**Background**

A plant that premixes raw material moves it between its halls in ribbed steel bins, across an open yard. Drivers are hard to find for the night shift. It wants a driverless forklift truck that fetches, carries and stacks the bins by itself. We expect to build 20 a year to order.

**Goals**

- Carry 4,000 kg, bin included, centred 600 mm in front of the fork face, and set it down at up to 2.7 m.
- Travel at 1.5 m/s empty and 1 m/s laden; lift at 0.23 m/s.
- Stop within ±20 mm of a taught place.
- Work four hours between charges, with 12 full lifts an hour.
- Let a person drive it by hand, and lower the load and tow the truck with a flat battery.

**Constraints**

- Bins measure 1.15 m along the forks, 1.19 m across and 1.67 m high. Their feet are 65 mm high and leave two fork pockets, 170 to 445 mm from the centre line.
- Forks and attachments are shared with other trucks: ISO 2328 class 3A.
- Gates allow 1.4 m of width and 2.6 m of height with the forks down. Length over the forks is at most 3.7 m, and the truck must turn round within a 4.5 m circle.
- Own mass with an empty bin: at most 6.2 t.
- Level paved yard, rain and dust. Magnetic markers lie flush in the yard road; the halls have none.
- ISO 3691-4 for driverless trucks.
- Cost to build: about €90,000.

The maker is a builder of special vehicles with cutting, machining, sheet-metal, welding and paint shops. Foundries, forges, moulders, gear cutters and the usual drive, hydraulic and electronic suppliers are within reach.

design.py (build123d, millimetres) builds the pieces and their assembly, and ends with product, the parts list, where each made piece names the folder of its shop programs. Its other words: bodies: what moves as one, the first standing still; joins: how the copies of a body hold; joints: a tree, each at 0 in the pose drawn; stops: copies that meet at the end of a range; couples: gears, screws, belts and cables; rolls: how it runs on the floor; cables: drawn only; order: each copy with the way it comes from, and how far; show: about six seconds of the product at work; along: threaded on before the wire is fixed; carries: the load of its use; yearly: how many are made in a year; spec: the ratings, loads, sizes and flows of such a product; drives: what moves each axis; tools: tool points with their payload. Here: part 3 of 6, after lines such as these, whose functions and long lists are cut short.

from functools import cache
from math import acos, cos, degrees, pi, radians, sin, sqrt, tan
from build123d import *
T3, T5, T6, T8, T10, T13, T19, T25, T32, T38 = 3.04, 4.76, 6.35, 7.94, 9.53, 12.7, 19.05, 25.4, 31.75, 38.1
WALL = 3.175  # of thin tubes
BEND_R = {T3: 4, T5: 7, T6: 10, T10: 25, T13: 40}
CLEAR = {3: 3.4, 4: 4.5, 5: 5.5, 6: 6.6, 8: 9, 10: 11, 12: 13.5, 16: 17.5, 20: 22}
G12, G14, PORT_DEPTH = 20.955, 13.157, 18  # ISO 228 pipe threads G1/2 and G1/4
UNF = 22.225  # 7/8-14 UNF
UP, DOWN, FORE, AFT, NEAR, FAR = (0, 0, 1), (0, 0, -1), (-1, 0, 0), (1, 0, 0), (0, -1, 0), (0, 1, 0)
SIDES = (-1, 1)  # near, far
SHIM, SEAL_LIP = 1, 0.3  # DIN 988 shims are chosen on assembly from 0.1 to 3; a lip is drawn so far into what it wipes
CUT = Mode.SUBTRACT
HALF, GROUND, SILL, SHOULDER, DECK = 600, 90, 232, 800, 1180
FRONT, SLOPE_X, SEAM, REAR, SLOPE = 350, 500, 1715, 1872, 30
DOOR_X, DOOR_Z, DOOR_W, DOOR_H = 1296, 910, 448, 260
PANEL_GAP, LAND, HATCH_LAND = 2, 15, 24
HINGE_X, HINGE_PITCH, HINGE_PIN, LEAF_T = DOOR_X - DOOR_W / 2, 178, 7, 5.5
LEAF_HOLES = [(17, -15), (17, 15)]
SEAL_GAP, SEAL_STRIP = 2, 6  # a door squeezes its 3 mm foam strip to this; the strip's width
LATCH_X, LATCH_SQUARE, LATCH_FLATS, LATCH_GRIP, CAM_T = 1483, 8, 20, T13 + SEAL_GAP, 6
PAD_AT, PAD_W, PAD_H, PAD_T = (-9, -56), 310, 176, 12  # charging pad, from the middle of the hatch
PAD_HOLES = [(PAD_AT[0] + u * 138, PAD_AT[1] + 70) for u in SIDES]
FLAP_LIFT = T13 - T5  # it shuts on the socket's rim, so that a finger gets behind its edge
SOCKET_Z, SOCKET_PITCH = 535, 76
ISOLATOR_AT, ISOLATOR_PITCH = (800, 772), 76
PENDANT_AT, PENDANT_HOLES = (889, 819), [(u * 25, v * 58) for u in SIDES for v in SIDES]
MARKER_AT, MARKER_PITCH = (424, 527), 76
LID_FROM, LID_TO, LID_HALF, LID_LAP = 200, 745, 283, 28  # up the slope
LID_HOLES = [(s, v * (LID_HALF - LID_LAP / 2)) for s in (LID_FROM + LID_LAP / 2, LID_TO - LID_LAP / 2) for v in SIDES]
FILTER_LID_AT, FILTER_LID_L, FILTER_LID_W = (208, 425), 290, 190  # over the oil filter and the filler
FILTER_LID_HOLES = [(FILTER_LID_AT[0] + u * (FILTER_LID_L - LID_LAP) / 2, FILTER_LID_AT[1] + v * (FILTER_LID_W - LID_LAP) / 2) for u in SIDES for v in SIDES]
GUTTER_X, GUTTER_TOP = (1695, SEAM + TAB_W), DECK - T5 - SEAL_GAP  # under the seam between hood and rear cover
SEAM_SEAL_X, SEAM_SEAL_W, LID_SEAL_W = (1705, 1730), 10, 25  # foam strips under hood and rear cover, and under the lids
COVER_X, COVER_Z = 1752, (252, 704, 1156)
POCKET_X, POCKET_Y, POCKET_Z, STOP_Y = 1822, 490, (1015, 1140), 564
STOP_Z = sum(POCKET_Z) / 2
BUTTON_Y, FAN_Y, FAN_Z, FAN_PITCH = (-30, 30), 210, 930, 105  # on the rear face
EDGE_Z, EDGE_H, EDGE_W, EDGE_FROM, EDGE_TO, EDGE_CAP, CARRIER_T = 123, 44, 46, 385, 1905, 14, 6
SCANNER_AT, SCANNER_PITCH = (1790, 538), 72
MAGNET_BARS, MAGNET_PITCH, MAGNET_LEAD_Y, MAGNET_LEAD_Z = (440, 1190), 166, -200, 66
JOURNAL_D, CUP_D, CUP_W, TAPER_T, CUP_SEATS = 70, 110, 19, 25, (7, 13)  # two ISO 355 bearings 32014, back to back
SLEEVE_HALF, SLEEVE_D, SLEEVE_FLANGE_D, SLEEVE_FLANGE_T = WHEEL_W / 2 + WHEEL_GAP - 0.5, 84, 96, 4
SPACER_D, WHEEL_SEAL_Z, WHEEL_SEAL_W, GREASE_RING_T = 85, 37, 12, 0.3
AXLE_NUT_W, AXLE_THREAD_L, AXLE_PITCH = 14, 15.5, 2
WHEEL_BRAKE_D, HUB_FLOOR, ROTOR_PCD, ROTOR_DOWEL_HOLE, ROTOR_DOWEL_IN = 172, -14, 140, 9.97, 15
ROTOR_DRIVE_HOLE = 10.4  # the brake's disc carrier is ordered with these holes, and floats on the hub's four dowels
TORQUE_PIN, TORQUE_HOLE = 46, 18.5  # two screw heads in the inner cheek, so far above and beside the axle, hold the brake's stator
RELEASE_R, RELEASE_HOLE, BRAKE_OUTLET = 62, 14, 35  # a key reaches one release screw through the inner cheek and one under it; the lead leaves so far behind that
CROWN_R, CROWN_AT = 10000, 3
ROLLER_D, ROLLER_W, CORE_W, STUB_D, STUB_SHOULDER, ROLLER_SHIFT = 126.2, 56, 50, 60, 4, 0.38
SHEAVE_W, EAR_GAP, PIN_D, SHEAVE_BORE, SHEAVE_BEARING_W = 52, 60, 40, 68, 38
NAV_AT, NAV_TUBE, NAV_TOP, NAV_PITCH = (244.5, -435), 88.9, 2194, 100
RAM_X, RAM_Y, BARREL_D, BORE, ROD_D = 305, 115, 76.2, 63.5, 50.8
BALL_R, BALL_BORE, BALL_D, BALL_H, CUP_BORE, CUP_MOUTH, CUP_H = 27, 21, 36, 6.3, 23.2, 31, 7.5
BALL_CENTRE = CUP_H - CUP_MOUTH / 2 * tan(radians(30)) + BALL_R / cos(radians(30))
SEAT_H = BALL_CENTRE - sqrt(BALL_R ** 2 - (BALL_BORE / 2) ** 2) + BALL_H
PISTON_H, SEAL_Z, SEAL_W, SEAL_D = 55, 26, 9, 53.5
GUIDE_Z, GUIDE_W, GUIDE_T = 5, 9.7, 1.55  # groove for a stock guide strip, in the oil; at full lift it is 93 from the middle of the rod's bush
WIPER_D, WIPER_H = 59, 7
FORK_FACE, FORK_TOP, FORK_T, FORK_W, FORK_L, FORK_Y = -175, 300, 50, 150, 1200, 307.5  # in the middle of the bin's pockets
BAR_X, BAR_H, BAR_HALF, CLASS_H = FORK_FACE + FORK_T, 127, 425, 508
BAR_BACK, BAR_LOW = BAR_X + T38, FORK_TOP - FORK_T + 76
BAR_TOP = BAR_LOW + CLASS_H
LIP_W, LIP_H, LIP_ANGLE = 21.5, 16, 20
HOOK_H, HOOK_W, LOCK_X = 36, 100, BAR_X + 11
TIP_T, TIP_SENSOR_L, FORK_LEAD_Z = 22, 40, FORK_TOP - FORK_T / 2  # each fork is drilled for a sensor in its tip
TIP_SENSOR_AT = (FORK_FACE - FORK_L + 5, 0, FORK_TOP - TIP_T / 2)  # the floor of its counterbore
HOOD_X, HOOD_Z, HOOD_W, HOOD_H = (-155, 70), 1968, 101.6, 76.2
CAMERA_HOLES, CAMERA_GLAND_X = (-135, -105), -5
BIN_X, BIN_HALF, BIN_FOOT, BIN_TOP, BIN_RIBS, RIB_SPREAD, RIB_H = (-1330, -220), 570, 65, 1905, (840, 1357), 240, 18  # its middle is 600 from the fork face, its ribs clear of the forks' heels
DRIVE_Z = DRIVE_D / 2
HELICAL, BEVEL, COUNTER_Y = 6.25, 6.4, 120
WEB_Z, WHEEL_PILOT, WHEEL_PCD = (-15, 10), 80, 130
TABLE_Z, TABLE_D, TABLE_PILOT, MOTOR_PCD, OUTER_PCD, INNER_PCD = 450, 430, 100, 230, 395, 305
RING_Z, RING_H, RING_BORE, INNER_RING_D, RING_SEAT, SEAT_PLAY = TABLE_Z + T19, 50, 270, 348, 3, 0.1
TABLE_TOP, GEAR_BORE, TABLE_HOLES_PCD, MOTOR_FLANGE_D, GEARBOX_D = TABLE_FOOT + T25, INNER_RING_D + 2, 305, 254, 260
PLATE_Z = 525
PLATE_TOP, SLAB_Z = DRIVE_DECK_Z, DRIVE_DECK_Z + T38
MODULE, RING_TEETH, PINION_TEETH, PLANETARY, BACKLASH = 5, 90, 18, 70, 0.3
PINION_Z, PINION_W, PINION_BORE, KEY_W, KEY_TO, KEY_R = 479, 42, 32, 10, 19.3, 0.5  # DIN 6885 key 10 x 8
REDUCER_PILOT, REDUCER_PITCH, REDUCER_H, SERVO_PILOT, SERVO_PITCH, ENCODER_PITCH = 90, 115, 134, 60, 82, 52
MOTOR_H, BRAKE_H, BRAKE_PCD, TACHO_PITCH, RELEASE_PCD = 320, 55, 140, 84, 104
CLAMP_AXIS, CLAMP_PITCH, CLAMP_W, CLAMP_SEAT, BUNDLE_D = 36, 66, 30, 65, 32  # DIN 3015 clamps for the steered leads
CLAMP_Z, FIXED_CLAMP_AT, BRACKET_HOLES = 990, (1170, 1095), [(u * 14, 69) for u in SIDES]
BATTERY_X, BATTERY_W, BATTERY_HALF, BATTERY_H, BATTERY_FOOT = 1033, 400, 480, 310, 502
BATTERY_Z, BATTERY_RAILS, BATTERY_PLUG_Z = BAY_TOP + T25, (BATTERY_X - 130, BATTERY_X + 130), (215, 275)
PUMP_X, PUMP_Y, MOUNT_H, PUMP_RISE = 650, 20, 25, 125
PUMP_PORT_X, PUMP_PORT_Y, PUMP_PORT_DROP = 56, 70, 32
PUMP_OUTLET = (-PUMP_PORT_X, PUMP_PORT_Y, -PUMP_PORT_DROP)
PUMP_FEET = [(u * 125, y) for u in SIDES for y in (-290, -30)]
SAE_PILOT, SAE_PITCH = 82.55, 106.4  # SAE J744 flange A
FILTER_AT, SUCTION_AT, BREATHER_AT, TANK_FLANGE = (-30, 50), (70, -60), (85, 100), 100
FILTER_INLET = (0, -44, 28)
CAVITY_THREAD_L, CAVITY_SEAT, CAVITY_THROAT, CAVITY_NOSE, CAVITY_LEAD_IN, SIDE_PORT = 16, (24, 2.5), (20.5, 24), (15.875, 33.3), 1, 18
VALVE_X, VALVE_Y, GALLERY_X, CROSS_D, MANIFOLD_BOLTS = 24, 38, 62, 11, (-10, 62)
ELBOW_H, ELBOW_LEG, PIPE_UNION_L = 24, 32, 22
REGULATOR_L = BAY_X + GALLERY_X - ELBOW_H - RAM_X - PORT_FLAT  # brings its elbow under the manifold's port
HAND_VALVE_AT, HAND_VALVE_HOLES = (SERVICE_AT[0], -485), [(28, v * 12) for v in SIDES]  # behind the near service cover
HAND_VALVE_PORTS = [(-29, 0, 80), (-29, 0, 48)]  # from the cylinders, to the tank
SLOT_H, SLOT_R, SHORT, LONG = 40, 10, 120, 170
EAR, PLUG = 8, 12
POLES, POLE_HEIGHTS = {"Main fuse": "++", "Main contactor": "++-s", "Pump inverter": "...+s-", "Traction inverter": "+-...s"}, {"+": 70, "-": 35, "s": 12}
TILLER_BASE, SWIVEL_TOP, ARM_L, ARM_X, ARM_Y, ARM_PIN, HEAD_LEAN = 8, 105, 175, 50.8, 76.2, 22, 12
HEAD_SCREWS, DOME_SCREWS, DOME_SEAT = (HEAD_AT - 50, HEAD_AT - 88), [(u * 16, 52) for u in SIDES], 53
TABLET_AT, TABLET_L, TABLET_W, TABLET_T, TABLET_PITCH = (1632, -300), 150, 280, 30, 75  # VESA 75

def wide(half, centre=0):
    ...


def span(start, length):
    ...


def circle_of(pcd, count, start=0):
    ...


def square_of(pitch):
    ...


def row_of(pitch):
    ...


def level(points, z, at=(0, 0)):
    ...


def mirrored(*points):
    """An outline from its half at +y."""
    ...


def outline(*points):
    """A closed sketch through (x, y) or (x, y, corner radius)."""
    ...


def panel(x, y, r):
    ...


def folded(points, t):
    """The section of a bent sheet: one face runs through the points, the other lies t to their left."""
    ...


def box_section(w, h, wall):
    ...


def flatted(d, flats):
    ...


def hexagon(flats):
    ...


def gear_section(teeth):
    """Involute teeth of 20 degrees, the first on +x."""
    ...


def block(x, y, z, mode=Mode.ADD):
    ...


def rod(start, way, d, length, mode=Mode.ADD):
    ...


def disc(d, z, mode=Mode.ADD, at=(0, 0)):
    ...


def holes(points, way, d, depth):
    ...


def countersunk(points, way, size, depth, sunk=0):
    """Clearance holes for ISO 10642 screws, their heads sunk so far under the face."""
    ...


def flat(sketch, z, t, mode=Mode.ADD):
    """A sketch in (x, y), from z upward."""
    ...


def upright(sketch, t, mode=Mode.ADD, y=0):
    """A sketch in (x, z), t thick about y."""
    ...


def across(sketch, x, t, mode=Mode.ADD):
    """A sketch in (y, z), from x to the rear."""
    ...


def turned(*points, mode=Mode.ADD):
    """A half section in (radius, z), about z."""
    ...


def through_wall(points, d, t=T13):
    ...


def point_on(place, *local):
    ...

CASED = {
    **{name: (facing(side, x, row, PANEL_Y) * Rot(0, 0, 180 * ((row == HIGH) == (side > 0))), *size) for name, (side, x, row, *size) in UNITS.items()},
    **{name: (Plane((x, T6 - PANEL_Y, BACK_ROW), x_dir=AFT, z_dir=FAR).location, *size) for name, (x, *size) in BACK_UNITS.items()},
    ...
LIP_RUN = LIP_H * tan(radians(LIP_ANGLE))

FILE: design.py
@cache
def make_rear_cover():
    with BuildPart() as cover:
        flat(folded(mirrored((SEAM + PANEL_GAP, -HALF), (REAR, -HALF)), T3), SILL, DECK - SILL)
        for v in SIDES:
            holes([(COVER_X, v * HALF, z) for z in COVER_Z], (0, -v, 0), CLEAR[10], T3)
            block((POCKET_X - T3, REAR), (v * (POCKET_Y - T3), v * HALF), (POCKET_Z[0] - T3, POCKET_Z[1] + T3), CUT)
            for k in range(-3, 4):  # air in on the near side, out through the fan
                across(panel(wide(46, v * FAN_Y), wide(4, FAN_Z + 14 * k), 3), REAR - T3, T3, CUT)
        holes([(REAR, FAN_Y + u, FAN_Z + v) for u, v in square_of(FAN_PITCH)], FORE, CLEAR[4], T3)
        holes([(REAR, y, STOP_Z) for y in BUTTON_Y], FORE, 22.3, T3)  # IEC 60947-5-1 panel hole
    return cover.part


@cache
def make_cover_top():
    with BuildPart() as top:
        flat(outline(*mirrored((SEAM + PANEL_GAP, HALF - T3), (REAR - T3, HALF - T3, BEND_R[T3]))), DECK - T3, T3)
    return top.part


@cache
def make_stop_pocket():
    with BuildPart() as pocket:
        half = (POCKET_Z[1] - POCKET_Z[0]) / 2
        upright(folded(mirrored((REAR, -half), (POCKET_X, -half)), T3), HALF - POCKET_Y)
        holes([(POCKET_X, STOP_Y - (HALF + POCKET_Y) / 2, 0)], FORE, 22.3, T3)  # IEC 60947-5-1 panel hole
    return pocket.part


@cache
def make_pocket_side():
    with BuildPart() as side:
        block((POCKET_X - T3, REAR), wide(T3 / 2), (POCKET_Z[0] - T3, POCKET_Z[1] + T3))
    return side.part


@cache
def make_tiller_arm():
    with BuildPart() as arm:
        flat(box_section(ARM_X, ARM_Y, WALL), SWIVEL_TOP, ARM_L)
        holes([(-ARM_X / 2, 0, z) for z in HEAD_SCREWS], AFT, CLEAR[8], WALL)
        through_wall([(0, SWIVEL_TOP + ARM_PIN)], CLEAR[8], ARM_Y)
    return arm.part


# ================================================================ bought: standard parts
HEADS = {  # size: head diameter, head height, key
    "ISO4762": {3: (5.5, 3, 2.5), 4: (7, 4, 3), 5: (8.5, 5, 4), 6: (10, 6, 5), 8: (13, 8, 6), 10: (16, 10, 8), 12: (18, 12, 10), 16: (24, 16, 14), 20: (30, 20, 17)},
    "ISO7380": {4: (7.6, 2.2, 2.5), 5: (9.5, 2.75, 3), 8: (14, 4.4, 5), 10: (17.5, 5.5, 6)},
    "ISO10642": {3: (6.72, 1.86, 2), 5: (11.2, 3.1, 3), 6: (13.44, 3.72, 4), 8: (17.92, 4.96, 5), 10: (22.4, 6.2, 6)},
    "ISO4026": {5: (5, 0, 2.5)},
}


@cache
def make_screw(name):
    standard, size = name.split(" M")
    d, length = map(int, size.split("x"))
    head_d, head_h, key = HEADS[standard][d]
    r, big = d / 2, head_d / 2
    head = {"ISO4762": [(r, 0), (big, 0), (big, 0.9 * head_h), (0.9 * big, head_h), (0, head_h)],
            "ISO7380": [(r, 0), (big, 0), (big, 0.15 * head_h), (0.8 * big, 0.65 * head_h), (0.45 * big, head_h), (0, head_h)],
            "ISO10642": [(r, -head_h), (big, 0), (0, 0)],
            "ISO4026": [(r, 0), (0, 0)]}[standard]
    with BuildPart() as screw:
        turned((0, -length), (r - 0.4, -length), (r, 0.4 - length), *head)
        flat(hexagon(key), head[-1][1] - 0.4 * d, 0.4 * d, CUT)
    return screw.part


@cache
def make_nut(height):  # M20
    with BuildPart() as nut:
        flat(hexagon(30), 0, height)
        disc(20, (0, height), CUT)
    return nut.part


@cache
def make_ring(outside, bore, height):
    """A plain ring: standoff, grommet seat, bearing ring."""
    with BuildPart() as ring:
        disc(outside, (0, height))
        disc(bore, (0, height), CUT)
    return ring.part


@cache
def make_pin(d, length):
    """A dowel or a stud."""
    with BuildPart() as pin:
        turned((0, 0), (0.4 * d, 0), (d / 2, 0.1 * d), (d / 2, length - 0.1 * d), (0.4 * d, length), (0, length))
    return pin.part


@cache
def make_circlip():  # DIN 471, 40 x 1.75
    with BuildPart() as clip:
        disc(46, (0, 1.75))
        disc(37.5, (0, 1.75), CUT)
        block((0, 25), wide(3), (0, 1.75), CUT)
    return clip.part


@cache
def make_grommet(hole, t, bore):
    with BuildPart() as grommet:
        r = hole / 2
        turned((bore / 2, -t - 1), (r + 0.5, -t - 1), (r + 0.5, -t), (r, -t), (r, 0), (r + 5, 0), (r + 4, 4), (bore / 2, 7 if bore else 4))
    return grommet.part


@cache
def make_slot_grommet(length):  # lines a panel's cable slot
    with BuildPart() as grommet:
        for grow, z, t, mode in ((0, -T6, T6, Mode.ADD), (4, 0, 2, Mode.ADD), (0.5, -T6 - 1, 1, Mode.ADD), (-1.5, -T6 - 1, T6 + 3, CUT)):
            flat(panel(wide(length / 2 + grow), wide(SLOT_H / 2 + grow), SLOT_R + grow), z, t, mode)
    return grommet.part


# ================================================================ bought: wheels and mast
@cache
def make_tyre(d, width, bore):
    """Polyurethane on a steel band."""
    with BuildPart() as tyre:
        turned(*mirrored((bore / 2, width / 2), (d / 2 - 16, width / 2), (d / 2, width / 2 - 5, 8)))
    return tyre.part


@cache
def make_bearing_cone():
    with BuildPart() as cone:
        turned((JOURNAL_D / 2, 0), (43, 0), (43, 2), (46.6, 2), (51.4, CUP_W), (43, CUP_W), (43, TAPER_T), (JOURNAL_D / 2, TAPER_T))
    return cone.part


@cache
def make_bearing_cup():
    with BuildPart() as cup:
        turned((46.1, 0), (CUP_D / 2, 0), (CUP_D / 2, CUP_W), (51.45, CUP_W))
    return cup.part


@cache
def make_wheel_seal():
    with BuildPart() as seal:
        r = SPACER_D / 2
        turned((r - SEAL_LIP, 3), (r + 3, 3), (r + 4, 9), (CUP_D / 2 - 3, 9), (CUP_D / 2 - 3, 0), (CUP_D / 2, 0), (CUP_D / 2, WHEEL_SEAL_W), (r + 1, WHEEL_SEAL_W))
    return seal.part


@cache
def make_grease_ring():  # keeps the inner bearing's grease from the brake
    with BuildPart() as ring:
        t, bore, lip = GREASE_RING_T, JOURNAL_D / 2 + 0.05, CUP_D / 2 - 1.5
        turned((bore, TAPER_T), (45, TAPER_T), (lip, CUP_W + 3), (lip, CUP_W + 0.05), (lip + t, CUP_W + 0.05), (lip + t, CUP_W + 3 + t), (45, TAPER_T + t), (bore, TAPER_T + t))
    return ring.part


@cache
def make_axle_nut():
    with BuildPart() as nut:
        disc(90, (0, AXLE_NUT_W))
        disc(JOURNAL_D, (0, AXLE_NUT_W), CUT)
        with PolarLocations(45, 4):
            Box(7, 8, AXLE_NUT_W, align=(Align.CENTER, Align.CENTER, Align.MIN), mode=CUT)
    return nut.part


def release_screws(points, z, way):
    """The sunk heads of a spring brake's captive M8 release screws."""
    holes(level(points, z), way, 15, 8)
    for mouth in level(points, z):
        rod(mouth, way, 13, 8)
        extrude(Plane(mouth, z_dir=way) * hexagon(6), amount=5, dir=way, mode=CUT)


WHEEL_BRAKE_L = SLEEVE_HALF + HUB_FLOOR
TORQUE_PINS = [(TORQUE_PIN, v * TORQUE_PIN) for v in SIDES]


@cache
def make_wheel_brake():
    """Two magnets, each with its springs, and the cage of the fixed discs; x points up. Two sunk screws draw both armatures off, for towing."""
    with BuildPart() as stator:
        r, bore, recess = WHEEL_BRAKE_D / 2, SLEEVE_D / 2 + 0.05, SLEEVE_FLANGE_D / 2 + 0.2
        turned((recess, 0), (r, 0), (r, 43), (68, 43), (68, 41), (r - 4, 41), (r - 4, 27), (bore, 27), (bore, SLEEVE_FLANGE_T), (recess, SLEEVE_FLANGE_T))
        holes(level(TORQUE_PINS, 0), UP, 12, 22)
        release_screws(row_of(2 * RELEASE_R), 0, UP)
    return stator.part


@cache
def make_wheel_brake_discs():
    with BuildPart() as rotor:
        bore = CUP_D / 2 + 1
        turned((bore, 27.1), (81, 27.1), (81, 40.9), (66, 40.9), (66, 43.5), (80, 43.5), (80, WHEEL_BRAKE_L), (bore, WHEEL_BRAKE_L))
        holes(level(circle_of(ROTOR_PCD, 4, 45), WHEEL_BRAKE_L), DOWN, ROTOR_DRIVE_HOLE, 6)
    return rotor.part


@cache
def make_roller_core():
    with BuildPart() as core:
        turned((STUB_D / 2, 0), (38, 0), (38, 8), (46, 8), (46, CORE_W - 8), (38, CORE_W - 8), (38, CORE_W), (STUB_D / 2, CORE_W))
    return core.part


@cache
def make_mast_roller():
    with BuildPart() as roller:
        with BuildSketch(Plane.XZ) as section:
            with BuildLine():
                tread = ThreePointArc(*((ROLLER_D / 2 - (z - CROWN_AT) ** 2 / 2 / CROWN_R, z) for z in (0, ROLLER_W / 2, ROLLER_W)))
                Polyline(tread @ 1, (40, ROLLER_W), (40, CORE_W - 7.95), (46.05, CORE_W - 7.95), (46.05, 7.95), (40, 7.95), (40, 0), tread @ 0)
            make_face()
            fillet(section.vertices().sort_by(Axis.X)[-2:], 1.5)
        revolve(axis=Axis.Z)
    return roller.part


@cache
def make_sheave_core():
    with BuildPart() as core:
        turned(*mirrored((PIN_D / 2, SHEAVE_BEARING_W / 2), (25, SHEAVE_BEARING_W / 2), (25, 15), (30, 15)))
    return core.part


@cache
def make_sheave_race():
    with BuildPart() as race:
        turned(*mirrored((30.05, 15.05), (27, 15.05), (27, SHEAVE_BEARING_W / 2), (SHEAVE_BORE / 2, SHEAVE_BEARING_W / 2)))
    return race.part


ANCHOR_STUD = 62


@cache
def make_chain_anchor(length):
    with BuildPart() as anchor:
        upright(outline((-15, 0), (15, 0), (15, 55, 14), (-15, 55, 14)), 44)
        for y in (-10, 10):
            block(wide(15), wide(7, y), (22, 55), CUT)
        rod((0, -24, 40), FAR, 9.5, 48)
        disc(20, (-length, 0))
    return anchor.part


@cache
def make_fork():
    with BuildPart() as fork:
        tip, under, back = FORK_FACE - FORK_L, FORK_TOP - FORK_T, BAR_BACK - 1
        upright(outline((tip, FORK_TOP), (FORK_FACE, FORK_TOP, 18), (FORK_FACE, BAR_TOP + HOOK_H, 20), (BAR_X, BAR_TOP + HOOK_H), (BAR_X, under, 45),
                        (FORK_FACE - FORK_L / 2, under), (tip, FORK_TOP - TIP_T)), FORK_W)
        flat(outline(*mirrored((tip, FORK_W / 2 - 25, 20), (tip + 90, FORK_W / 2), (0, FORK_W / 2))), under, 700, Mode.INTERSECT)
        root, foot = BAR_X + LIP_W - LIP_RUN + 0.3, BAR_X + LIP_W + 0.3
        upright(outline((BAR_X, BAR_TOP), (root, BAR_TOP), (foot, BAR_TOP - LIP_H + 1), (back, BAR_TOP - LIP_H + 1), (back, BAR_TOP + HOOK_H, 8), (BAR_X, BAR_TOP + HOOK_H)), HOOK_W)
        upright(outline((BAR_X, BAR_LOW - 1), (root, BAR_LOW - 1), (foot, BAR_LOW + LIP_H - 2), (back, BAR_LOW + LIP_H - 2), (back, BAR_LOW - 30, 8), (BAR_X, BAR_LOW - 30)), HOOK_W)
        holes([(LOCK_X, 0, BAR_TOP + HOOK_H)], DOWN, 16, HOOK_H + LIP_H)
        mouth, heel = Vector(tip, 0, TIP_SENSOR_AT[2]), Vector(BAR_X, 0, FORK_LEAD_Z)
        holes([TIP_SENSOR_AT], FORE, 16, TIP_SENSOR_AT[0] - tip)
        holes([TIP_SENSOR_AT], AFT, 12, TIP_SENSOR_L + 5)
        holes([mouth], heel - mouth, 8, (heel - mouth).length)
    return fork.part


@cache
def make_tip_sensor():  # its collar takes a slotted key
    with BuildPart() as sensor:
        disc(12, (-TIP_SENSOR_L, 0))
        disc(15, (0, 4))
        for u in SIDES:
            block((u * 5.5, u * 8), wide(1.25), (1.5, 4), CUT)
    return sensor.part


@cache
def make_bin():
    with BuildPart() as tub:
        x0, x1 = BIN_X
        middle, length, feet = (x0 + x1) / 2, x1 - x0, (FORK_TOP - BIN_FOOT, FORK_TOP)
        block(BIN_X, wide(BIN_HALF), (FORK_TOP, BIN_TOP))
        block((x0 - RIB_H, x1 + RIB_H), wide(BIN_HALF + RIB_H), (BIN_TOP - 42, BIN_TOP))
        for z in BIN_RIBS:
            loft([Pos(middle, 0, z + n * RIB_H) * outline(*mirrored((-length / 2 - out, BIN_HALF + out), (length / 2 + out, BIN_HALF + out)))
                  for n, out in ((-1, 0), (0, RIB_H - 0.5), (1, 0))], ruled=True)
        for u in SIDES:
            for v in SIDES:
                for x, y in ((middle + u * RIB_SPREAD, v * BIN_HALF), (middle + u * length / 2, v * RIB_SPREAD)):
                    flat(outline(*((x + a, y + b) for a, b in circle_of(2 * RIB_H - 2, 4))), FORK_TOP, BIN_TOP - FORK_TOP)
                block(wide(22, middle + u * (length / 2 - 19)), wide(22, v * (BIN_HALF - 19)), (FORK_TOP, BIN_TOP))
            block(wide(6, middle), (u * BIN_HALF, u * (BIN_HALF + RIB_H + 6)), (BIN_TOP - 100, BIN_TOP - 30))
        for x in ((x0 + 15, x0 + 240), (x1 - 300, x1 - 90)):
            for y in (wide(60, 65 - BIN_HALF), wide(170), wide(60, BIN_HALF - 65)):
                block(x, y, feet)
        block((x0 + 3, x1 - 3), wide(BIN_HALF - 3), (FORK_TOP + 5, BIN_TOP), CUT)
    return tub.part


# ================================================================ bought: drive unit, about the steering axis
@cache
def make_gearbox_case():
    with BuildPart() as case:
        disc(GEARBOX_D, (392, TABLE_Z))
        turned((0, TABLE_Z), (TABLE_PILOT / 2 - 0.02, TABLE_Z), (TABLE_PILOT / 2 - 0.02, TABLE_Z + 11), (TABLE_PILOT / 2 - 1, TABLE_Z + 12), (0, TABLE_Z + 12))
        disc(230, (392, 434), at=(0, COUNTER_Y))
        flat(panel(wide(75), (80, 175), 25), DRIVE_Z, 205)
        rod((0, 34, DRIVE_Z), FAR, 204, 141)
        rod((0, 175, DRIVE_Z), FAR, 120, 12)
        for z in (140, 330):  # drain and filler plugs
            rod((0, 170, z), FAR, 22, 24)
        disc(212, (400, 426), CUT, (0, COUNTER_Y))
        disc(50, (400, TABLE_Z + 16), CUT)
        disc(62, (429.9, 438.1), CUT)
        disc(44, (250, 400), CUT, (0, COUNTER_Y))
        rod((0, 34, DRIVE_Z), FAR, 70, 131, CUT)
        rod((0, 87, DRIVE_Z), FAR, 186, 55, CUT)
        holes(level(circle_of(MOTOR_PCD, 8, 22.5), TABLE_Z), DOWN, 12, 22)
    return case.part


@cache
def make_gearbox_input():
    with BuildPart() as shaft:
        disc(2 * COUNTER_Y / (1 + HELICAL) - 0.2, (400.1, 428))
        disc(49.9, (428, TABLE_Z + 14))
        disc(61.9, (430, 438))
        disc(30.04, (440, TABLE_Z + 14), CUT)
        block((0, 18.3), wide(4.02), (440, TABLE_Z + 14), CUT)
    return shaft.part


@cache
def make_gearbox_countershaft():
    with BuildPart() as shaft:
        wheel_r = COUNTER_Y * HELICAL / (1 + HELICAL) - 0.1
        turned((0, 255), (11, 255), (14, 286), (21.95, 286), (21.95, 400.1), (wheel_r, 400.1), (wheel_r, 425.9), (0, 425.9))
    return shaft.part


@cache
def make_gearbox_output():
    """Along the wheel's axle, from the middle of the wheel."""
    with BuildPart() as shaft:
        turned((0, -8), (WHEEL_PILOT / 2 - 0.03, -8), (WHEEL_PILOT / 2 - 0.03, WEB_Z[1]), (85, WEB_Z[1]), (85, 33.9), (34.95, 33.9), (34.95, 87.1), (90, 87.1), (90, 105.7),
               (34.95, 105.7), (34.95, 164), (0, 164))
        holes(level(circle_of(WHEEL_PCD, 6), WEB_Z[1]), UP, 16, 24)
    return shaft.part


@cache
def make_traction_stator():
    with BuildPart() as stator:
        disc(MOTOR_FLANGE_D, (0, 14))
        turned((28, 0), (28, -5), (TABLE_PILOT / 2 - 1, -5), (TABLE_PILOT / 2 - 0.02, -4), (TABLE_PILOT / 2 - 0.02, 0))
        disc(186, (0, MOTOR_H))
        for z in range(60, 270, 24):
            disc(200, span(z, 12))
        flat(panel((-145, -85), wide(32), 8), 235, 85)
        disc(120, (45, 285), CUT)
        disc(40.1, (0, MOTOR_H), CUT)
        holes(level(circle_of(MOTOR_PCD, 8, 22.5), 0), UP, CLEAR[12], 14)
        holes(level(circle_of(BRAKE_PCD, 3), MOTOR_H), DOWN, 8, 20)
    return stator.part


@cache
def make_traction_rotor():
    with BuildPart() as rotor:
        turned((0, -27), (14, -27), (15, -26), (15, -3), (20, -3), (20, 45.1), (59.5, 45.1), (59.5, 284.9), (20, 284.9), (20, MOTOR_H + 2), (15, MOTOR_H + 2), (15, MOTOR_H + 28),
               (6, MOTOR_H + 28), (6, MOTOR_H + BRAKE_H + 28), (0, MOTOR_H + BRAKE_H + 28))
        for z in ((-25, -6), (MOTOR_H + 4, MOTOR_H + 24)):  # keys
            block((0, 18), wide(4), z)
    return rotor.part


@cache
def make_brake_magnet():
    with BuildPart() as brake:
        disc(162, (0, BRAKE_H))
        disc(126, (4, 16), CUT)
        disc(52, (0, 30), CUT)
        disc(20, (0, BRAKE_H), CUT)
        holes(level(circle_of(BRAKE_PCD, 3), 0), UP, CLEAR[8], BRAKE_H)
        holes(level(row_of(TACHO_PITCH), BRAKE_H), DOWN, 5, 12)
        holes(level(BRACKET_HOLES, BRAKE_H), DOWN, 6, 12)
        release_screws(circle_of(RELEASE_PCD, 2, -30), BRAKE_H, DOWN)
    return brake.part


@cache
def make_brake_disc():
    with BuildPart() as brake:
        turned((15, 2), (24, 2), (24, 4.2), (61, 4.2), (61, 15.8), (24, 15.8), (24, 26), (15, 26))
        block((0, 18.3), wide(4.02), (0, 26), CUT)
    return brake.part


@cache
def make_motor_encoder():
    with BuildPart() as encoder:
        disc(66, (0, 38))
        flat(panel(wide(TACHO_PITCH / 2 + 8), wide(10), 5), 0, 4)
        disc(12.2, (0, 30), CUT)
        holes(level(row_of(TACHO_PITCH), 0), UP, CLEAR[5], 4)
    return encoder.part


@cache
def make_lead_clamp():
    """On its base plate, with a rubber insert; the leads run along y."""
    with BuildPart() as clamp:
        upright(panel(wide(CLAMP_PITCH / 2 + 10), (0, CLAMP_SEAT + 5), 3), CLAMP_W)
        through_wall([(0, CLAMP_AXIS)], BUNDLE_D, CLAMP_W)
        holes(level(row_of(CLAMP_PITCH), 0), UP, CLEAR[6], CLAMP_SEAT)
        holes(level(row_of(CLAMP_PITCH), CLAMP_SEAT), UP, 11, 5)
    return clamp.part


@cache
def make_slewing_gear():
    with BuildPart() as ring:
        flat(gear_section(RING_TEETH), RING_Z, RING_H)
        disc(GEAR_BORE, span(RING_Z, RING_H), CUT)
        disc(INNER_RING_D + 20, wide(9.05, RING_Z + 28), CUT)
        holes(level(circle_of(OUTER_PCD, 12, 15), RING_Z), UP, 12, 28)
    return ring.part


@cache
def make_slewing_ring():
    with BuildPart() as ring:
        disc(INNER_RING_D, (RING_Z + 6, PLATE_Z + RING_SEAT))
        disc(INNER_RING_D + 19.9, wide(9, RING_Z + 28))  # the row of balls
        disc(RING_BORE, (RING_Z, PLATE_Z + RING_SEAT), CUT)
        holes(level(circle_of(INNER_PCD, 12, 15), PLATE_Z + RING_SEAT), DOWN, 12, 28)
    return ring.part


@cache
def make_reducer_case():
    with BuildPart() as case:
        disc(REDUCER_PILOT - 0.05, (-8, 0))
        flat(panel(wide(68), wide(68), 10), 0, 14)
        disc(110, (0, REDUCER_H))
        flat(panel(wide(50), wide(50), 6), REDUCER_H - 16, 16)
        disc(40.1, (-8, REDUCER_H), CUT)
        disc(90, (30, 100), CUT)
        disc(SERVO_PILOT, span(REDUCER_H, -3.5), CUT)
        holes(level(square_of(REDUCER_PITCH), 0), UP, CLEAR[8], 14)
        holes(level(square_of(SERVO_PITCH), REDUCER_H), DOWN, 6, 16)
    return case.part


@cache
def make_reducer_output():
    with BuildPart() as shaft:
        end = PINION_Z - PLATE_TOP
        turned((0, end + 0.5), (PINION_BORE / 2 - 0.01, end + 0.5), (PINION_BORE / 2 - 0.01, end + PINION_W), (20, end + PINION_W), (20, 30.1), (44, 30.1), (44, 70), (0, 70))
        flat(panel((0, KEY_TO - 0.3), wide(KEY_W / 2 - 0.01), KEY_R), end + 3, PINION_W - 6)
        holes([(0, 0, end + 0.5)], UP, 8, 22)
    return shaft.part


@cache
def make_reducer_sun():
    with BuildPart() as sun:
        turned((0, 70.2), (44, 70.2), (44, 99.9), (20, 99.9), (20, REDUCER_H - 4), (9.5, REDUCER_H - 4), (9.5, 102), (0, 102))
        block((0, 12.3), wide(3.02), (102, REDUCER_H), CUT)
    return sun.part


@cache
def make_servo_stator():
    with BuildPart() as stator:
        flat(panel(wide(50), wide(50), 6), 0, 10)
        flat(outline(*circle_of(100, 8, 22.5)), 0, 150)
        disc(84, (150, 190))
        disc(SERVO_PILOT - 0.04, (-3, 0))
        disc(50, (20, 135), CUT)
        disc(19.1, (-3, 160), CUT)
        holes(level(square_of(SERVO_PITCH), 0), UP, CLEAR[6], 10)
    return stator.part


@cache
def make_servo_rotor():
    with BuildPart() as rotor:
        turned((0, -30), (8.5, -30), (9.5, -29), (9.5, 20.1), (24.5, 20.1), (24.5, 134.9), (9.5, 134.9), (9.5, 158), (0, 158))
        block((0, 12), wide(3), (-28, -6))
    return rotor.part


@cache
def make_steering_encoder():
    with BuildPart() as encoder:
        flat(panel(wide(32), wide(32), 4), 0, 6)
        disc(58, (0, 62))
        disc(19.9, (-6, 0))
        disc(10.1, (-6, 20), CUT)
        disc(30, (20, 26), CUT)
        holes(level(square_of(ENCODER_PITCH), 0), UP, CLEAR[5], 6)
    return encoder.part


@cache
def make_encoder_shaft():
    with BuildPart() as shaft:
        turned((0, -64), (4.99, -64), (4.99, 20.1), (14, 20.1), (14, 25.9), (0, 25.9))
        block((4.5, 6), wide(5), (-64, -36), CUT)
    return shaft.part


@cache
def make_proximity_switch(length):  # M18 x 1, the sensing face at z = 0; the lock nut that sets its gap is drawn as part of it
    with BuildPart() as switch:
        disc(18, (0, length))
        flat(hexagon(24), length, 5)
        disc(12, span(length, 16))
    return switch.part


# ================================================================ bought: hydraulics and battery
@cache
def make_piston_seal():
    with BuildPart() as seal:
        inside, outside = SEAL_D / 2, BORE / 2
        turned((inside, 0.5), (inside + 1.5, 0.5), (inside + 2.5, 4), (outside - 1.5, 0.5), (outside + 0.6, 0.5), (outside, 4), (outside - 0.1, SEAL_W - 0.5), (inside, SEAL_W - 0.5))
    return seal.part


@cache
def make_guide_ring():
    with BuildPart() as ring:
        disc(BORE - 0.06, (0.1, GUIDE_W - 0.1))
        disc(BORE - 2 * GUIDE_T, (0, GUIDE_W), CUT)
        block((0, BORE), wide(1), (0, GUIDE_W), CUT)
    return ring.part


@cache
def make_rod_wiper():
    with BuildPart() as wiper:
        turned((ROD_D / 2 + 0.5, 0), (WIPER_D / 2, 0), (WIPER_D / 2, WIPER_H), (ROD_D / 2 + 1, WIPER_H + 3), (ROD_D / 2 - SEAL_LIP, WIPER_H + 3))
    return wiper.part


@cache
def make_conical_seat():  # DIN 6319 D
    with BuildPart() as seat:
        throat = CUP_H - (CUP_MOUTH - CUP_BORE) / 2 * tan(radians(30))
        turned((CUP_BORE / 2, 0), (BALL_D / 2, 0), (BALL_D / 2, CUP_H), (CUP_MOUTH / 2, CUP_H), (CUP_BORE / 2, throat))
    return seat.part


@cache
def make_spherical_washer():  # DIN 6319 C, as it lies in its seat
    with BuildPart() as washer:
        with Locations((0, 0, BALL_CENTRE)):
            Sphere(BALL_R)
        disc(BALL_D, (0, SEAT_H), Mode.INTERSECT)
        disc(BALL_BORE, (0, SEAT_H), CUT)
    return washer.part


@cache
def make_vent_plug():
    with BuildPart() as plug:
        disc(6, (-6, 0))
        flat(hexagon(10), 0, 5)
        disc(3, (-6, 5), CUT)
    return plug.part


@cache
def make_hose_union():
    """A G1/2 stud with its ISO 1179-2 face seal."""
    with BuildPart() as union:
        disc(G12, (-12, 0))
        flat(hexagon(27), 0, 14)
        disc(20, (14, 28))
        disc(11, (-12, 28), CUT)
    return union.part


@cache
def make_flow_regulator():
    """A G1/2 stud with its face seal at one end, a G1/2 port at the other."""
    with BuildPart() as regulator:
        disc(G12, (-12, 0))
        flat(hexagon(30), 0, REGULATOR_L)
        disc(11, (-12, REGULATOR_L), CUT)
        holes([(0, 0, REGULATOR_L)], DOWN, G12, 14)
    return regulator.part


@cache
def make_pipe_union():
    """ISO 8434-1, 8 L: a G1/4 stud with its face seal, cutting ring and nut."""
    with BuildPart() as union:
        disc(G14, (-10, 0))
        flat(hexagon(19), 0, 8)
        flat(hexagon(17), 8, PIPE_UNION_L - 8)
        disc(5, (-10, PIPE_UNION_L), CUT)
    return union.part


@cache
def make_hand_valve():
    """A needle valve that lets the forks down without current; its knob and spindle are drawn as part of it"""
    with BuildPart() as valve:
        flat(panel((-15, 38), wide(20), 3), 0, 6)
        block(wide(15), wide(20), (0, 95))
        for port in HAND_VALVE_PORTS:
            extrude(Plane(port, z_dir=AFT) * hexagon(17), amount=14, dir=AFT)
        rod((0, 0, 60), NEAR, 16, 45)
        rod((0, -45, 60), NEAR, 38, 20)
        holes(level(HAND_VALVE_HOLES, 0), UP, CLEAR[5], 6)
    return valve.part


@cache
def make_hose_elbow():
    """An adjustable G1/2 elbow with its face seal; its leg points along x."""
    with BuildPart() as elbow:
        disc(G12, (-12, 0))
        flat(hexagon(27), 0, 9)
        block(wide(12), wide(12), (9, ELBOW_H + 12))
        rod((0, 0, ELBOW_H), AFT, 20, ELBOW_LEG)
        disc(12, (-12, ELBOW_H + 6), CUT)
        rod((0, 0, ELBOW_H), AFT, 11, ELBOW_LEG, CUT)
    return elbow.part


@cache
def make_drain_plug():  # with its face seal
    with BuildPart() as drain_plug:
        disc(G12, (-10, 0))
        disc(27, (0, 5))
        flat(hexagon(10), -2, 7, CUT)
    return drain_plug.part


@cache
def make_drain_socket():
    with BuildPart() as socket:
        disc(30, (0, 17))
        disc(G12, (0, 17), CUT)
    return socket.part


CARTRIDGE_THREAD_L = 12


def cartridge():  # SAE size 10; its two O-rings are drawn as part of it, squeezed to the cavity's sizes
    nose, ring, seat, under = 7.9, CAVITY_NOSE[0] / 2, CAVITY_SEAT[0] / 2, -CAVITY_SEAT[1]
    turned((0, -31.8), (nose, -31.8), (nose, -30), (ring, -30), (ring, -27), (nose, -27), (nose, -CARTRIDGE_THREAD_L), (UNF / 2, -CARTRIDGE_THREAD_L), (UNF / 2, under),
           (seat, under), (seat, 0), (0, 0))
    flat(hexagon(25.4), 0, 12)


@cache
def make_check_valve():
    with BuildPart() as valve:
        cartridge()
        disc(CROSS_D + 0.4, (-32, -CARTRIDGE_THREAD_L), CUT)
        rod((-10, 0, -SIDE_PORT), AFT, CROSS_D, 20, CUT)
    return valve.part


@cache
def make_relief_valve():
    with BuildPart() as valve:
        cartridge()
        disc(20, (12, 48))
        flat(hexagon(13), 48, 8)
    return valve.part


@cache
def make_lowering_valve():
    with BuildPart() as valve:
        cartridge()
        disc(44, (14, 70))
        disc(16, (12, 80))
    return valve.part


@cache
def make_pressure_sensor():
    with BuildPart() as sensor:
        disc(G14, (-10, 0))
        flat(hexagon(19), 0, 10)
        disc(18, (10, 42))
    return sensor.part

@cache
def make_pump_motor():
    """Along y from its SAE A face."""
    with BuildPart() as motor:
        rod((0, 0, 0), NEAR, 200, 330)
        for y in range(40, 290, 30):
            rod((0, -y, 0), NEAR, 216, 14)
        flat(panel(wide(142), (-310, -10), 10), -PUMP_RISE, 12)
        block(wide(60), (-300, -20), (-PUMP_RISE, -60))
        flat(panel(wide(40), (-290, -190), 8), 80, 55)
        rod((0, 0, 0), NEAR, SAE_PILOT + 0.05, 8, CUT)
        rod((0, 0, 0), NEAR, 16, 34, CUT)
        block(wide(2.02), (-34, 0), (0, 10), CUT)
        holes(level(row_of(SAE_PITCH), 0), NEAR, 10, 22)
        holes(level(PUMP_FEET, -PUMP_RISE), UP, CLEAR[8], 12)
    return motor.part


@cache
def make_gear_pump():
    with BuildPart() as pump:
        upright(outline(*mirrored((-66, 12, 8), (0, 52, 40), (66, 12, 8))), 12, y=6)
        upright(panel(wide(42), (-66, 42), 28), 110, y=65)
        rod((0, 0, 0), NEAR, SAE_PILOT, 6)
        rod((0, 0, 0), NEAR, 15.9, 32)
        block(wide(2), (-30, -10), (0, 9.7))  # key of the SAE 16-1 shaft
        rod(PUMP_OUTLET, AFT, 34, 20)
        rod((PUMP_PORT_X, PUMP_PORT_Y, -PUMP_PORT_DROP), FORE, 40, 20)
        holes([PUMP_OUTLET], AFT, G12, 14)
        holes(level(row_of(SAE_PITCH), 0), FAR, CLEAR[10], 12)
    return pump.part


@cache
def make_rubber_mount():
    with BuildPart() as mount:
        disc(40, (0, MOUNT_H))
        disc(8, (-11, 0))
        holes([(0, 0, MOUNT_H)], DOWN, 8, 11)
    return mount.part


def tank_flange():  # comes with its O-ring
    flat(outline(*mirrored((-62, 10, 8), (0, 48, 35), (62, 10, 8))), 0, 10)
    holes(level(row_of(TANK_FLANGE), 0), UP, CLEAR[8], 10)


@cache
def make_return_filter():
    with BuildPart() as unit:
        tank_flange()
        turned((0, -190), (30, -190), (30, 0), (38, 0), (38, 52, 8), (0, 52))
        rod(FILTER_INLET, FAR, 26, -FILTER_INLET[1])
    return unit.part


@cache
def make_suction_strainer():
    with BuildPart() as unit:
        tank_flange()
        turned((0, -340), (29, -340), (29, -230), (17, -230), (17, 32), (0, 32))
        disc(25, (-330, 32), CUT)
    return unit.part


@cache
def make_breather():
    with BuildPart() as breather:
        turned((0, -12), (G12 / 2, -12), (G12 / 2, 0), (16, 0), (16, 14), (24, 14), (24, 42, 6), (0, 42))
        disc(5, (-140, 0))  # dipstick
    return breather.part


CELL_COLUMNS = 8


@cache
def make_battery_case():
    with BuildPart() as case:
        block(wide(BATTERY_W / 2), wide(BATTERY_HALF), (0, BATTERY_H))
        block(wide(BATTERY_W / 2 - 30), wide(BATTERY_FOOT + 18), (0, 8))
        block(wide(60), span(-BATTERY_HALF, -44), BATTERY_PLUG_Z)
        block(wide(BATTERY_W / 2 - 5), (120 - BATTERY_HALF, BATTERY_HALF - 5), (8, BATTERY_H - 5), CUT)
        holes([(u * 120, BATTERY_HALF, BATTERY_H - 24) for u in SIDES], NEAR, 26, 5)  # lifting holes
        across(outline((-BATTERY_HALF, 35), (-BATTERY_HALF, 105), (-BATTERY_HALF - 60, 105, 25), (-BATTERY_HALF - 60, 35, 25)), -6, 12)
        rod((-6, -BATTERY_HALF - 30, 70), AFT, 32, 12, CUT)  # eye by which it is drawn on to the changing trolley
        holes([(x - BATTERY_X, v * BATTERY_FOOT, 0) for x in BATTERY_RAILS for v in SIDES], UP, CLEAR[10], 8)
    return case.part


@cache
def make_battery_cells():
    """Sixteen cells in series; the closed end of the case holds their management."""
    with BuildPart() as cells:
        first, pitch, top = 172 - BATTERY_HALF, 104, BATTERY_H - 50
        block(wide(BATTERY_W / 2 - 5), (120 - BATTERY_HALF, BATTERY_HALF - 5), (8, top - 20))
        for u in SIDES:
            for k in range(CELL_COLUMNS):
                block(wide(94, u * 97), wide(49, first + k * pitch), (8, top))
                if k:
                    block(wide(14, u * (97 + 58 * (-1) ** k)), (first + (k - 1) * pitch - 16, first + k * pitch + 16), span(top, 8))
    return cells.part


# ================================================================ bought: electrics
@cache
def make_cased_unit(name, fins=0):
    """An electronic unit on its back: an ear at each side, keyed plugs along its lower edge."""
    _, w, h, depth, plugs = CASED[name]
    with BuildPart() as unit:
        flat(panel(wide(w / 2), wide(h / 2), 4), 0, depth)
        flat(panel(wide(w / 2 + 2 * EAR - 2), wide(10), 4), 0, 4)
        holes(level(row_of(w + 2 * EAR), 0), UP, CLEAR[5], 4)
        for u, height in plug_seats(name):
            block(wide(min(w / plugs / 2 - 3, 12), u), (-h / 2 - PLUG, -h / 2), wide(9, height))
        for k in range(fins):
            block(wide(w / fins / 4, plug_place(w - 10, fins, k)), wide(h / 2), (depth - 10, depth), CUT)
    return unit.part


def plug_place(w, plugs, k):
    return (k + 0.5) * w / plugs - w / 2


def plug_seats(name):
    """Where a cased unit's plugs sit along its edge, and how high; counted from the front."""
    place, w, _, depth, plugs = CASED[name]
    row = sorted((plug_place(w, plugs, k) for k in range(plugs)), key=lambda u: [round(c) for c in point_on(place, u, 0, 0)])
    return [(u, POLE_HEIGHTS.get(pole, depth / 2)) for u, pole in zip(row, POLES.get(name, "." * plugs))]


@cache
def make_isolator():
    with BuildPart() as switch:
        disc(62, (-50, 0))
        flat(panel(wide(ISOLATOR_PITCH / 2 + 8), wide(12), 6), -6, 6)
        disc(24, (0, T13 + 6))
        block(wide(4), wide(4), (0, T13 + 22))
        holes([(0, 0, T13 + 22)], DOWN, 4, 12)
        for u in SIDES:
            disc(12, (-66, -50), at=(u * 18, 0))
        holes(level(row_of(ISOLATOR_PITCH), 0), DOWN, CLEAR[5], 6)
    return switch.part


@cache
def make_isolator_handle():
    with BuildPart() as handle:
        disc(40, (0, 22))
        flat(panel((-22, 44), wide(8), 6), 14, 26)
        block(wide(4.05), wide(4.05), (0, 16.2), CUT)
        disc(CLEAR[4], (0, 20), CUT)
        disc(8, (20, 40), CUT)
    return handle.part


@cache
def make_charging_socket():
    with BuildPart() as socket:
        disc(50, (-40, T13 + FLAP_LIFT))
        flat(panel(wide(SOCKET_PITCH / 2 + 8), wide(14), 6), -6, 6)
        holes(level(row_of(22), T13 + FLAP_LIFT), DOWN, 12, 25)
        holes(level(row_of(SOCKET_PITCH), 0), DOWN, CLEAR[5], 6)
    return socket.part


@cache
def make_pendant_socket():
    with BuildPart() as socket:
        flat(panel(wide(33), wide(71), 5), 0, 5)
        flat(panel(wide(18), (-34, 44), 8), 5, 7)
        disc(22, (5, 11), at=(0, -50))
        flat(panel(wide(16), wide(44), 6), -40, 40)
        holes(level(PENDANT_HOLES, 0), UP, CLEAR[4], 5)
    return socket.part


@cache
def make_charging_pad():
    with BuildPart() as pad:
        flat(panel(wide(PAD_W / 2, PAD_AT[0]), wide(PAD_H / 2, PAD_AT[1]), 4), 0, PAD_T)
        countersunk(level(PAD_HOLES, PAD_T), DOWN, 5, PAD_T)
    return pad.part


@cache
def make_marker_bezel():
    with BuildPart() as bezel:
        flat(panel(wide(51), wide(27), 26), 0, 8)
        holes(level(row_of(MARKER_PITCH), 0), UP, CLEAR[4], 8)
    return bezel.part


@cache
def make_marker_lens():
    with BuildPart() as lens:
        loft([Pos(0, 0, 8) * panel(wide(27), wide(16), 10), Pos(0, 0, 18) * panel(wide(21), wide(11), 8)])
    return lens.part


@cache
def make_hinge_wing():
    """The fixed leaf, with the pin along y."""
    with BuildPart() as leaf:
        flat(panel((-27, -7), wide(25), 3), 0, LEAF_T)
        for y in (-25, 9):
            rod((0, y, HINGE_PIN), FAR, 12, 16)
            block((-10, 0), span(y, 16), (1, LEAF_T))
        rod((0, -25, HINGE_PIN), FAR, 5, 50)
        countersunk([(-u, v, LEAF_T) for u, v in LEAF_HOLES], DOWN, 5, LEAF_T)
    return leaf.part


@cache
def make_hinge_leaf():
    with BuildPart() as leaf:
        flat(panel((7, 27), wide(25), 3), 0, LEAF_T)
        rod((0, -8.9, HINGE_PIN), FAR, 12, 17.8)
        block((0, 10), wide(8.9), (1, LEAF_T))
        rod((0, -9, HINGE_PIN), FAR, 5.1, 18, CUT)
        countersunk(level(LEAF_HOLES, LEAF_T), DOWN, 5, LEAF_T)
    return leaf.part


@cache
def make_latch_body():
    with BuildPart() as body:
        flat(panel(wide(14), wide(58), 8), 0, 4)
        flat(flatted(22, LATCH_FLATS), 0.1 - LATCH_GRIP, LATCH_GRIP)
        disc(12.1, (-LATCH_GRIP, 4), CUT)
    return body.part


@cache
def make_latch_handle():
    with BuildPart() as handle:
        flat(panel(wide(9), wide(50), 7), 4.05, 9)
        disc(12, (-LATCH_GRIP, 5))
        block(wide(LATCH_SQUARE / 2), wide(LATCH_SQUARE / 2), (0.2 - LATCH_GRIP - CAM_T, -LATCH_GRIP))
        holes([(0, 0, -LATCH_GRIP - CAM_T)], UP, 5, 11)
    return handle.part


@cache
def make_latch_cam():  # its ramps ride up on the frame and draw the door on to the seal
    with BuildPart() as cam:
        reach, half, ramp, rise = 42, 15, 12, 4.5
        flat(panel((-11, reach), wide(half), 13), -CAM_T, CAM_T - rise)
        flat(panel(wide(11), wide(10), 7), -rise, rise)
        loft([Pos(0, 0, z) * panel((inset - 11, reach - inset), wide(half - inset), 13 - inset) for z, inset in ((-rise, 0), (0, ramp))], ruled=True)
        block(wide(LATCH_SQUARE / 2 + 0.1), wide(LATCH_SQUARE / 2 + 0.1), (-CAM_T, 0), CUT)
    return cam.part


@cache
def make_door_seal():
    with BuildPart() as seal:
        for inset, mode in ((LAND - 1 - SEAL_STRIP, Mode.ADD), (LAND - 1, CUT)):
            flat(panel(wide(DOOR_W / 2 - inset), wide(DOOR_H / 2 - inset), 6), -T5 - SEAL_GAP, 3, mode)
    return seal.part


@cache
def make_seam_seal(half, t):
    with BuildPart() as seal:
        block(wide(SEAM_SEAL_W / 2), wide(half), span(GUTTER_TOP, t))
    return seal.part


def lid_seal(x, y, screw_holes):
    """A frame of foam strip under a lid's rim, punched for its screws."""
    for inset, mode in ((1, Mode.ADD), (1 + LID_SEAL_W, CUT)):
        flat(panel((x[0] + inset, x[1] - inset), (y[0] + inset, y[1] - inset), 5), 0, 3, mode)
    holes(level(screw_holes, 0), UP, 8, 3)


@cache
def make_hood_lid_seal():
    with BuildPart() as seal:
        lid_seal((LID_FROM, LID_TO), wide(LID_HALF), LID_HOLES)
    return seal.part


@cache
def make_filter_lid_seal():
    with BuildPart() as seal:
        lid_seal(wide(FILTER_LID_L / 2, FILTER_LID_AT[0]), wide(FILTER_LID_W / 2, FILTER_LID_AT[1]), FILTER_LID_HOLES)
    return seal.part


BUTTON_L = 47
BUTTON_BODY = [(0, -BUTTON_L), (9.5, -BUTTON_L), (9.5, -16), (11, -16), (11, 0)]


@cache
def make_stop_button():
    with BuildPart() as button:
        turned(*BUTTON_BODY, (15, 0), (15, 12), (9, 12), (9, 20), (20, 20), (20, 32, 7), (0, 35))
    return button.part


@cache
def make_push_button():
    with BuildPart() as button:
        turned(*BUTTON_BODY, (14.5, 0), (14.5, 9), (11, 9), (11, 12, 1), (0, 12))
    return button.part


@cache
def make_button_nut():
    with BuildPart() as nut:
        flat(hexagon(27), -7, 7)
        disc(22, (-7, 0), CUT)
    return nut.part


@cache
def make_fan():
    with BuildPart() as fan:
        flat(panel(wide(60), wide(60), 6), 0, 38)
        disc(114, (0, 38), CUT)
        disc(46, (2, 38))
        for k in range(7):
            flat(Rot(0, 0, k * 360 / 7) * outline((20, -6), (57.5, -14), (57.5, 10), (20, 6)), 14, 10)
        holes(level(square_of(FAN_PITCH), 0), UP, 4, 12)
    return fan.part


def edge_section():
    """The contact edge in (outward, up), from its back."""
    return outline((0, -EDGE_H / 2), (EDGE_W, -EDGE_H / 2, 12), (EDGE_W, 4, 10), (14, EDGE_H / 2, 8), (0, EDGE_H / 2))


def carrier_section():
    return outline(*mirrored((0, 11.4), (2.5, 11.4), (2.5, 12), (CARRIER_T, 11)))


@cache
def make_contact_edge(length):
    with BuildPart() as edge:
        upright(edge_section(), length)
        upright(carrier_section(), length, CUT)
    return edge.part


@cache
def make_edge_carrier(length, screws):  # screwed on from outside; the rubber snaps over its barbs
    with BuildPart() as carrier:
        upright(carrier_section(), length)
        countersunk([(CARRIER_T, y, 0) for y in screws], FORE, 6, CARRIER_T)
    return carrier.part


@cache
def make_edge_cap():
    with BuildPart() as cap:
        upright(panel((0, EDGE_W + 2), wide(EDGE_H / 2 + 1), 14), EDGE_CAP)
    return cap.part


@cache
def make_obstacle_scanner():
    with BuildPart() as scanner:
        flat(panel(wide(SCANNER_PITCH / 2 + 8), wide(28), 6), 0, 6)
        flat(panel(wide(27), wide(27), 8), 0, 34)
        turned((0, 34), (25, 34), (22, 64), (24, 64), (24, 68), (0, 68))
        holes(level(row_of(SCANNER_PITCH), 0), UP, CLEAR[5], 6)
    return scanner.part


@cache
def make_magnetic_bar():
    with BuildPart() as bar:
        flat(panel(wide(20), wide(91), 4), -21.5, 21.5)
        countersunk([(0, u, -21.5) for u, _ in row_of(MAGNET_PITCH)], UP, 5, 21.5)
    return bar.part


@cache
def make_navigation_foot():
    with BuildPart() as foot:
        flat(panel(wide(57), wide(57), 6), 0, 7)
        rod((-40, 0, 30), FORE, 16, 42)
        block((-57, -40), wide(12), (0, 30))
        turned((0, 7), (55, 7), (50, 44), (0, 44), mode=CUT)
        holes(level(square_of(NAV_PITCH), 0), UP, CLEAR[5], 7)
    return foot.part


@cache
def make_navigation_body():
    with BuildPart() as body:
        turned((0, 7), (55, 7), (50, 44), (0, 44))
    return body.part


@cache
def make_navigation_head():
    with BuildPart() as head:
        turned((0, 44), (52, 44), (52, 58, 3), (36, 74), (8, 74), (8, 120), (36, 120), (36, 126, 2), (0, 128))
    return head.part


@cache
def make_navigation_window():
    with BuildPart() as window:
        turned((8, 74), (29, 74), (30, 120), (8, 120))
    return window.part


@cache
def make_spot_lamp():
    """Throws a red line on the floor beside the truck; its stud points to +y."""
    with BuildPart() as lamp:
        with Locations((0, -46, 0)):
            add(Solid.revolve(Plane.XZ * outline((0, -8), (36, -8), (36, 4), (24, 34, 18), (0, 36)).face(), 360, Axis.Z))
        rod((0, 0, 0), NEAR, 16, 14)
        rod((0, 0, 0), FAR, 8, T10)
    return lamp.part


@cache
def make_spot_lens():
    with BuildPart() as lens:
        turned((0, -8), (26, -8), (22, -22, 8), (0, -24))
    return lens.part


@cache
def make_camera():
    with BuildPart() as camera:
        across(panel(wide(44), (-30, HOOD_H / 2 - WALL), 6), HOOD_X[0] + 6, 66)
        for y in (-18, 18):
            rod((HOOD_X[0] + 2, y, 0), AFT, 26, 4)
        holes([(x, 0, HOOD_H / 2 - WALL) for x in CAMERA_HOLES], DOWN, 3, 9)
    return camera.part


@cache
def make_antenna():
    with BuildPart() as antenna:
        turned((0, -T5 - 4), (6, -T5 - 4), (6, 0), (26, 0), (24, 16, 8), (0, 17))
    return antenna.part


@cache
def make_antenna_nut():
    with BuildPart() as nut:
        flat(hexagon(17), -4, 4)
        disc(12, (-4, 0), CUT)
    return nut.part


@cache
def make_tablet():
    with BuildPart() as tablet:
        flat(panel(wide(TABLET_L / 2), wide(TABLET_W / 2), 10), 0, TABLET_T)
        flat(panel(wide(TABLET_L / 2 - 14), wide(TABLET_W / 2 - 30), 3), TABLET_T - 1, 1, CUT)
        holes(level(square_of(TABLET_PITCH), 0), UP, 4, 10)
    return tablet.part


@cache
def make_tablet_bumper():
    """A rubber guard round one end of the tablet."""
    with BuildPart() as bumper:
        flat(panel(wide(TABLET_L / 2 + 5), (TABLET_W / 2 - 28, TABLET_W / 2 + 6), 8), 0, TABLET_T + 3)
        flat(panel(wide(TABLET_L / 2), wide(TABLET_W / 2), 10), 0, TABLET_T, CUT)
    return bumper.part


@cache
def make_remote_case():
    with BuildPart() as case:
        loft([Pos(0, 0, 8) * panel(wide(104), wide(40), 10), Pos(0, 0, 84) * panel(wide(114), wide(48), 12)])
        for x, y in square_of(2):
            disc(22, (0, 8), at=(70 * x, 26 * y))
        rod((-100, 0, 34), FORE, 22, 12)
    return case.part
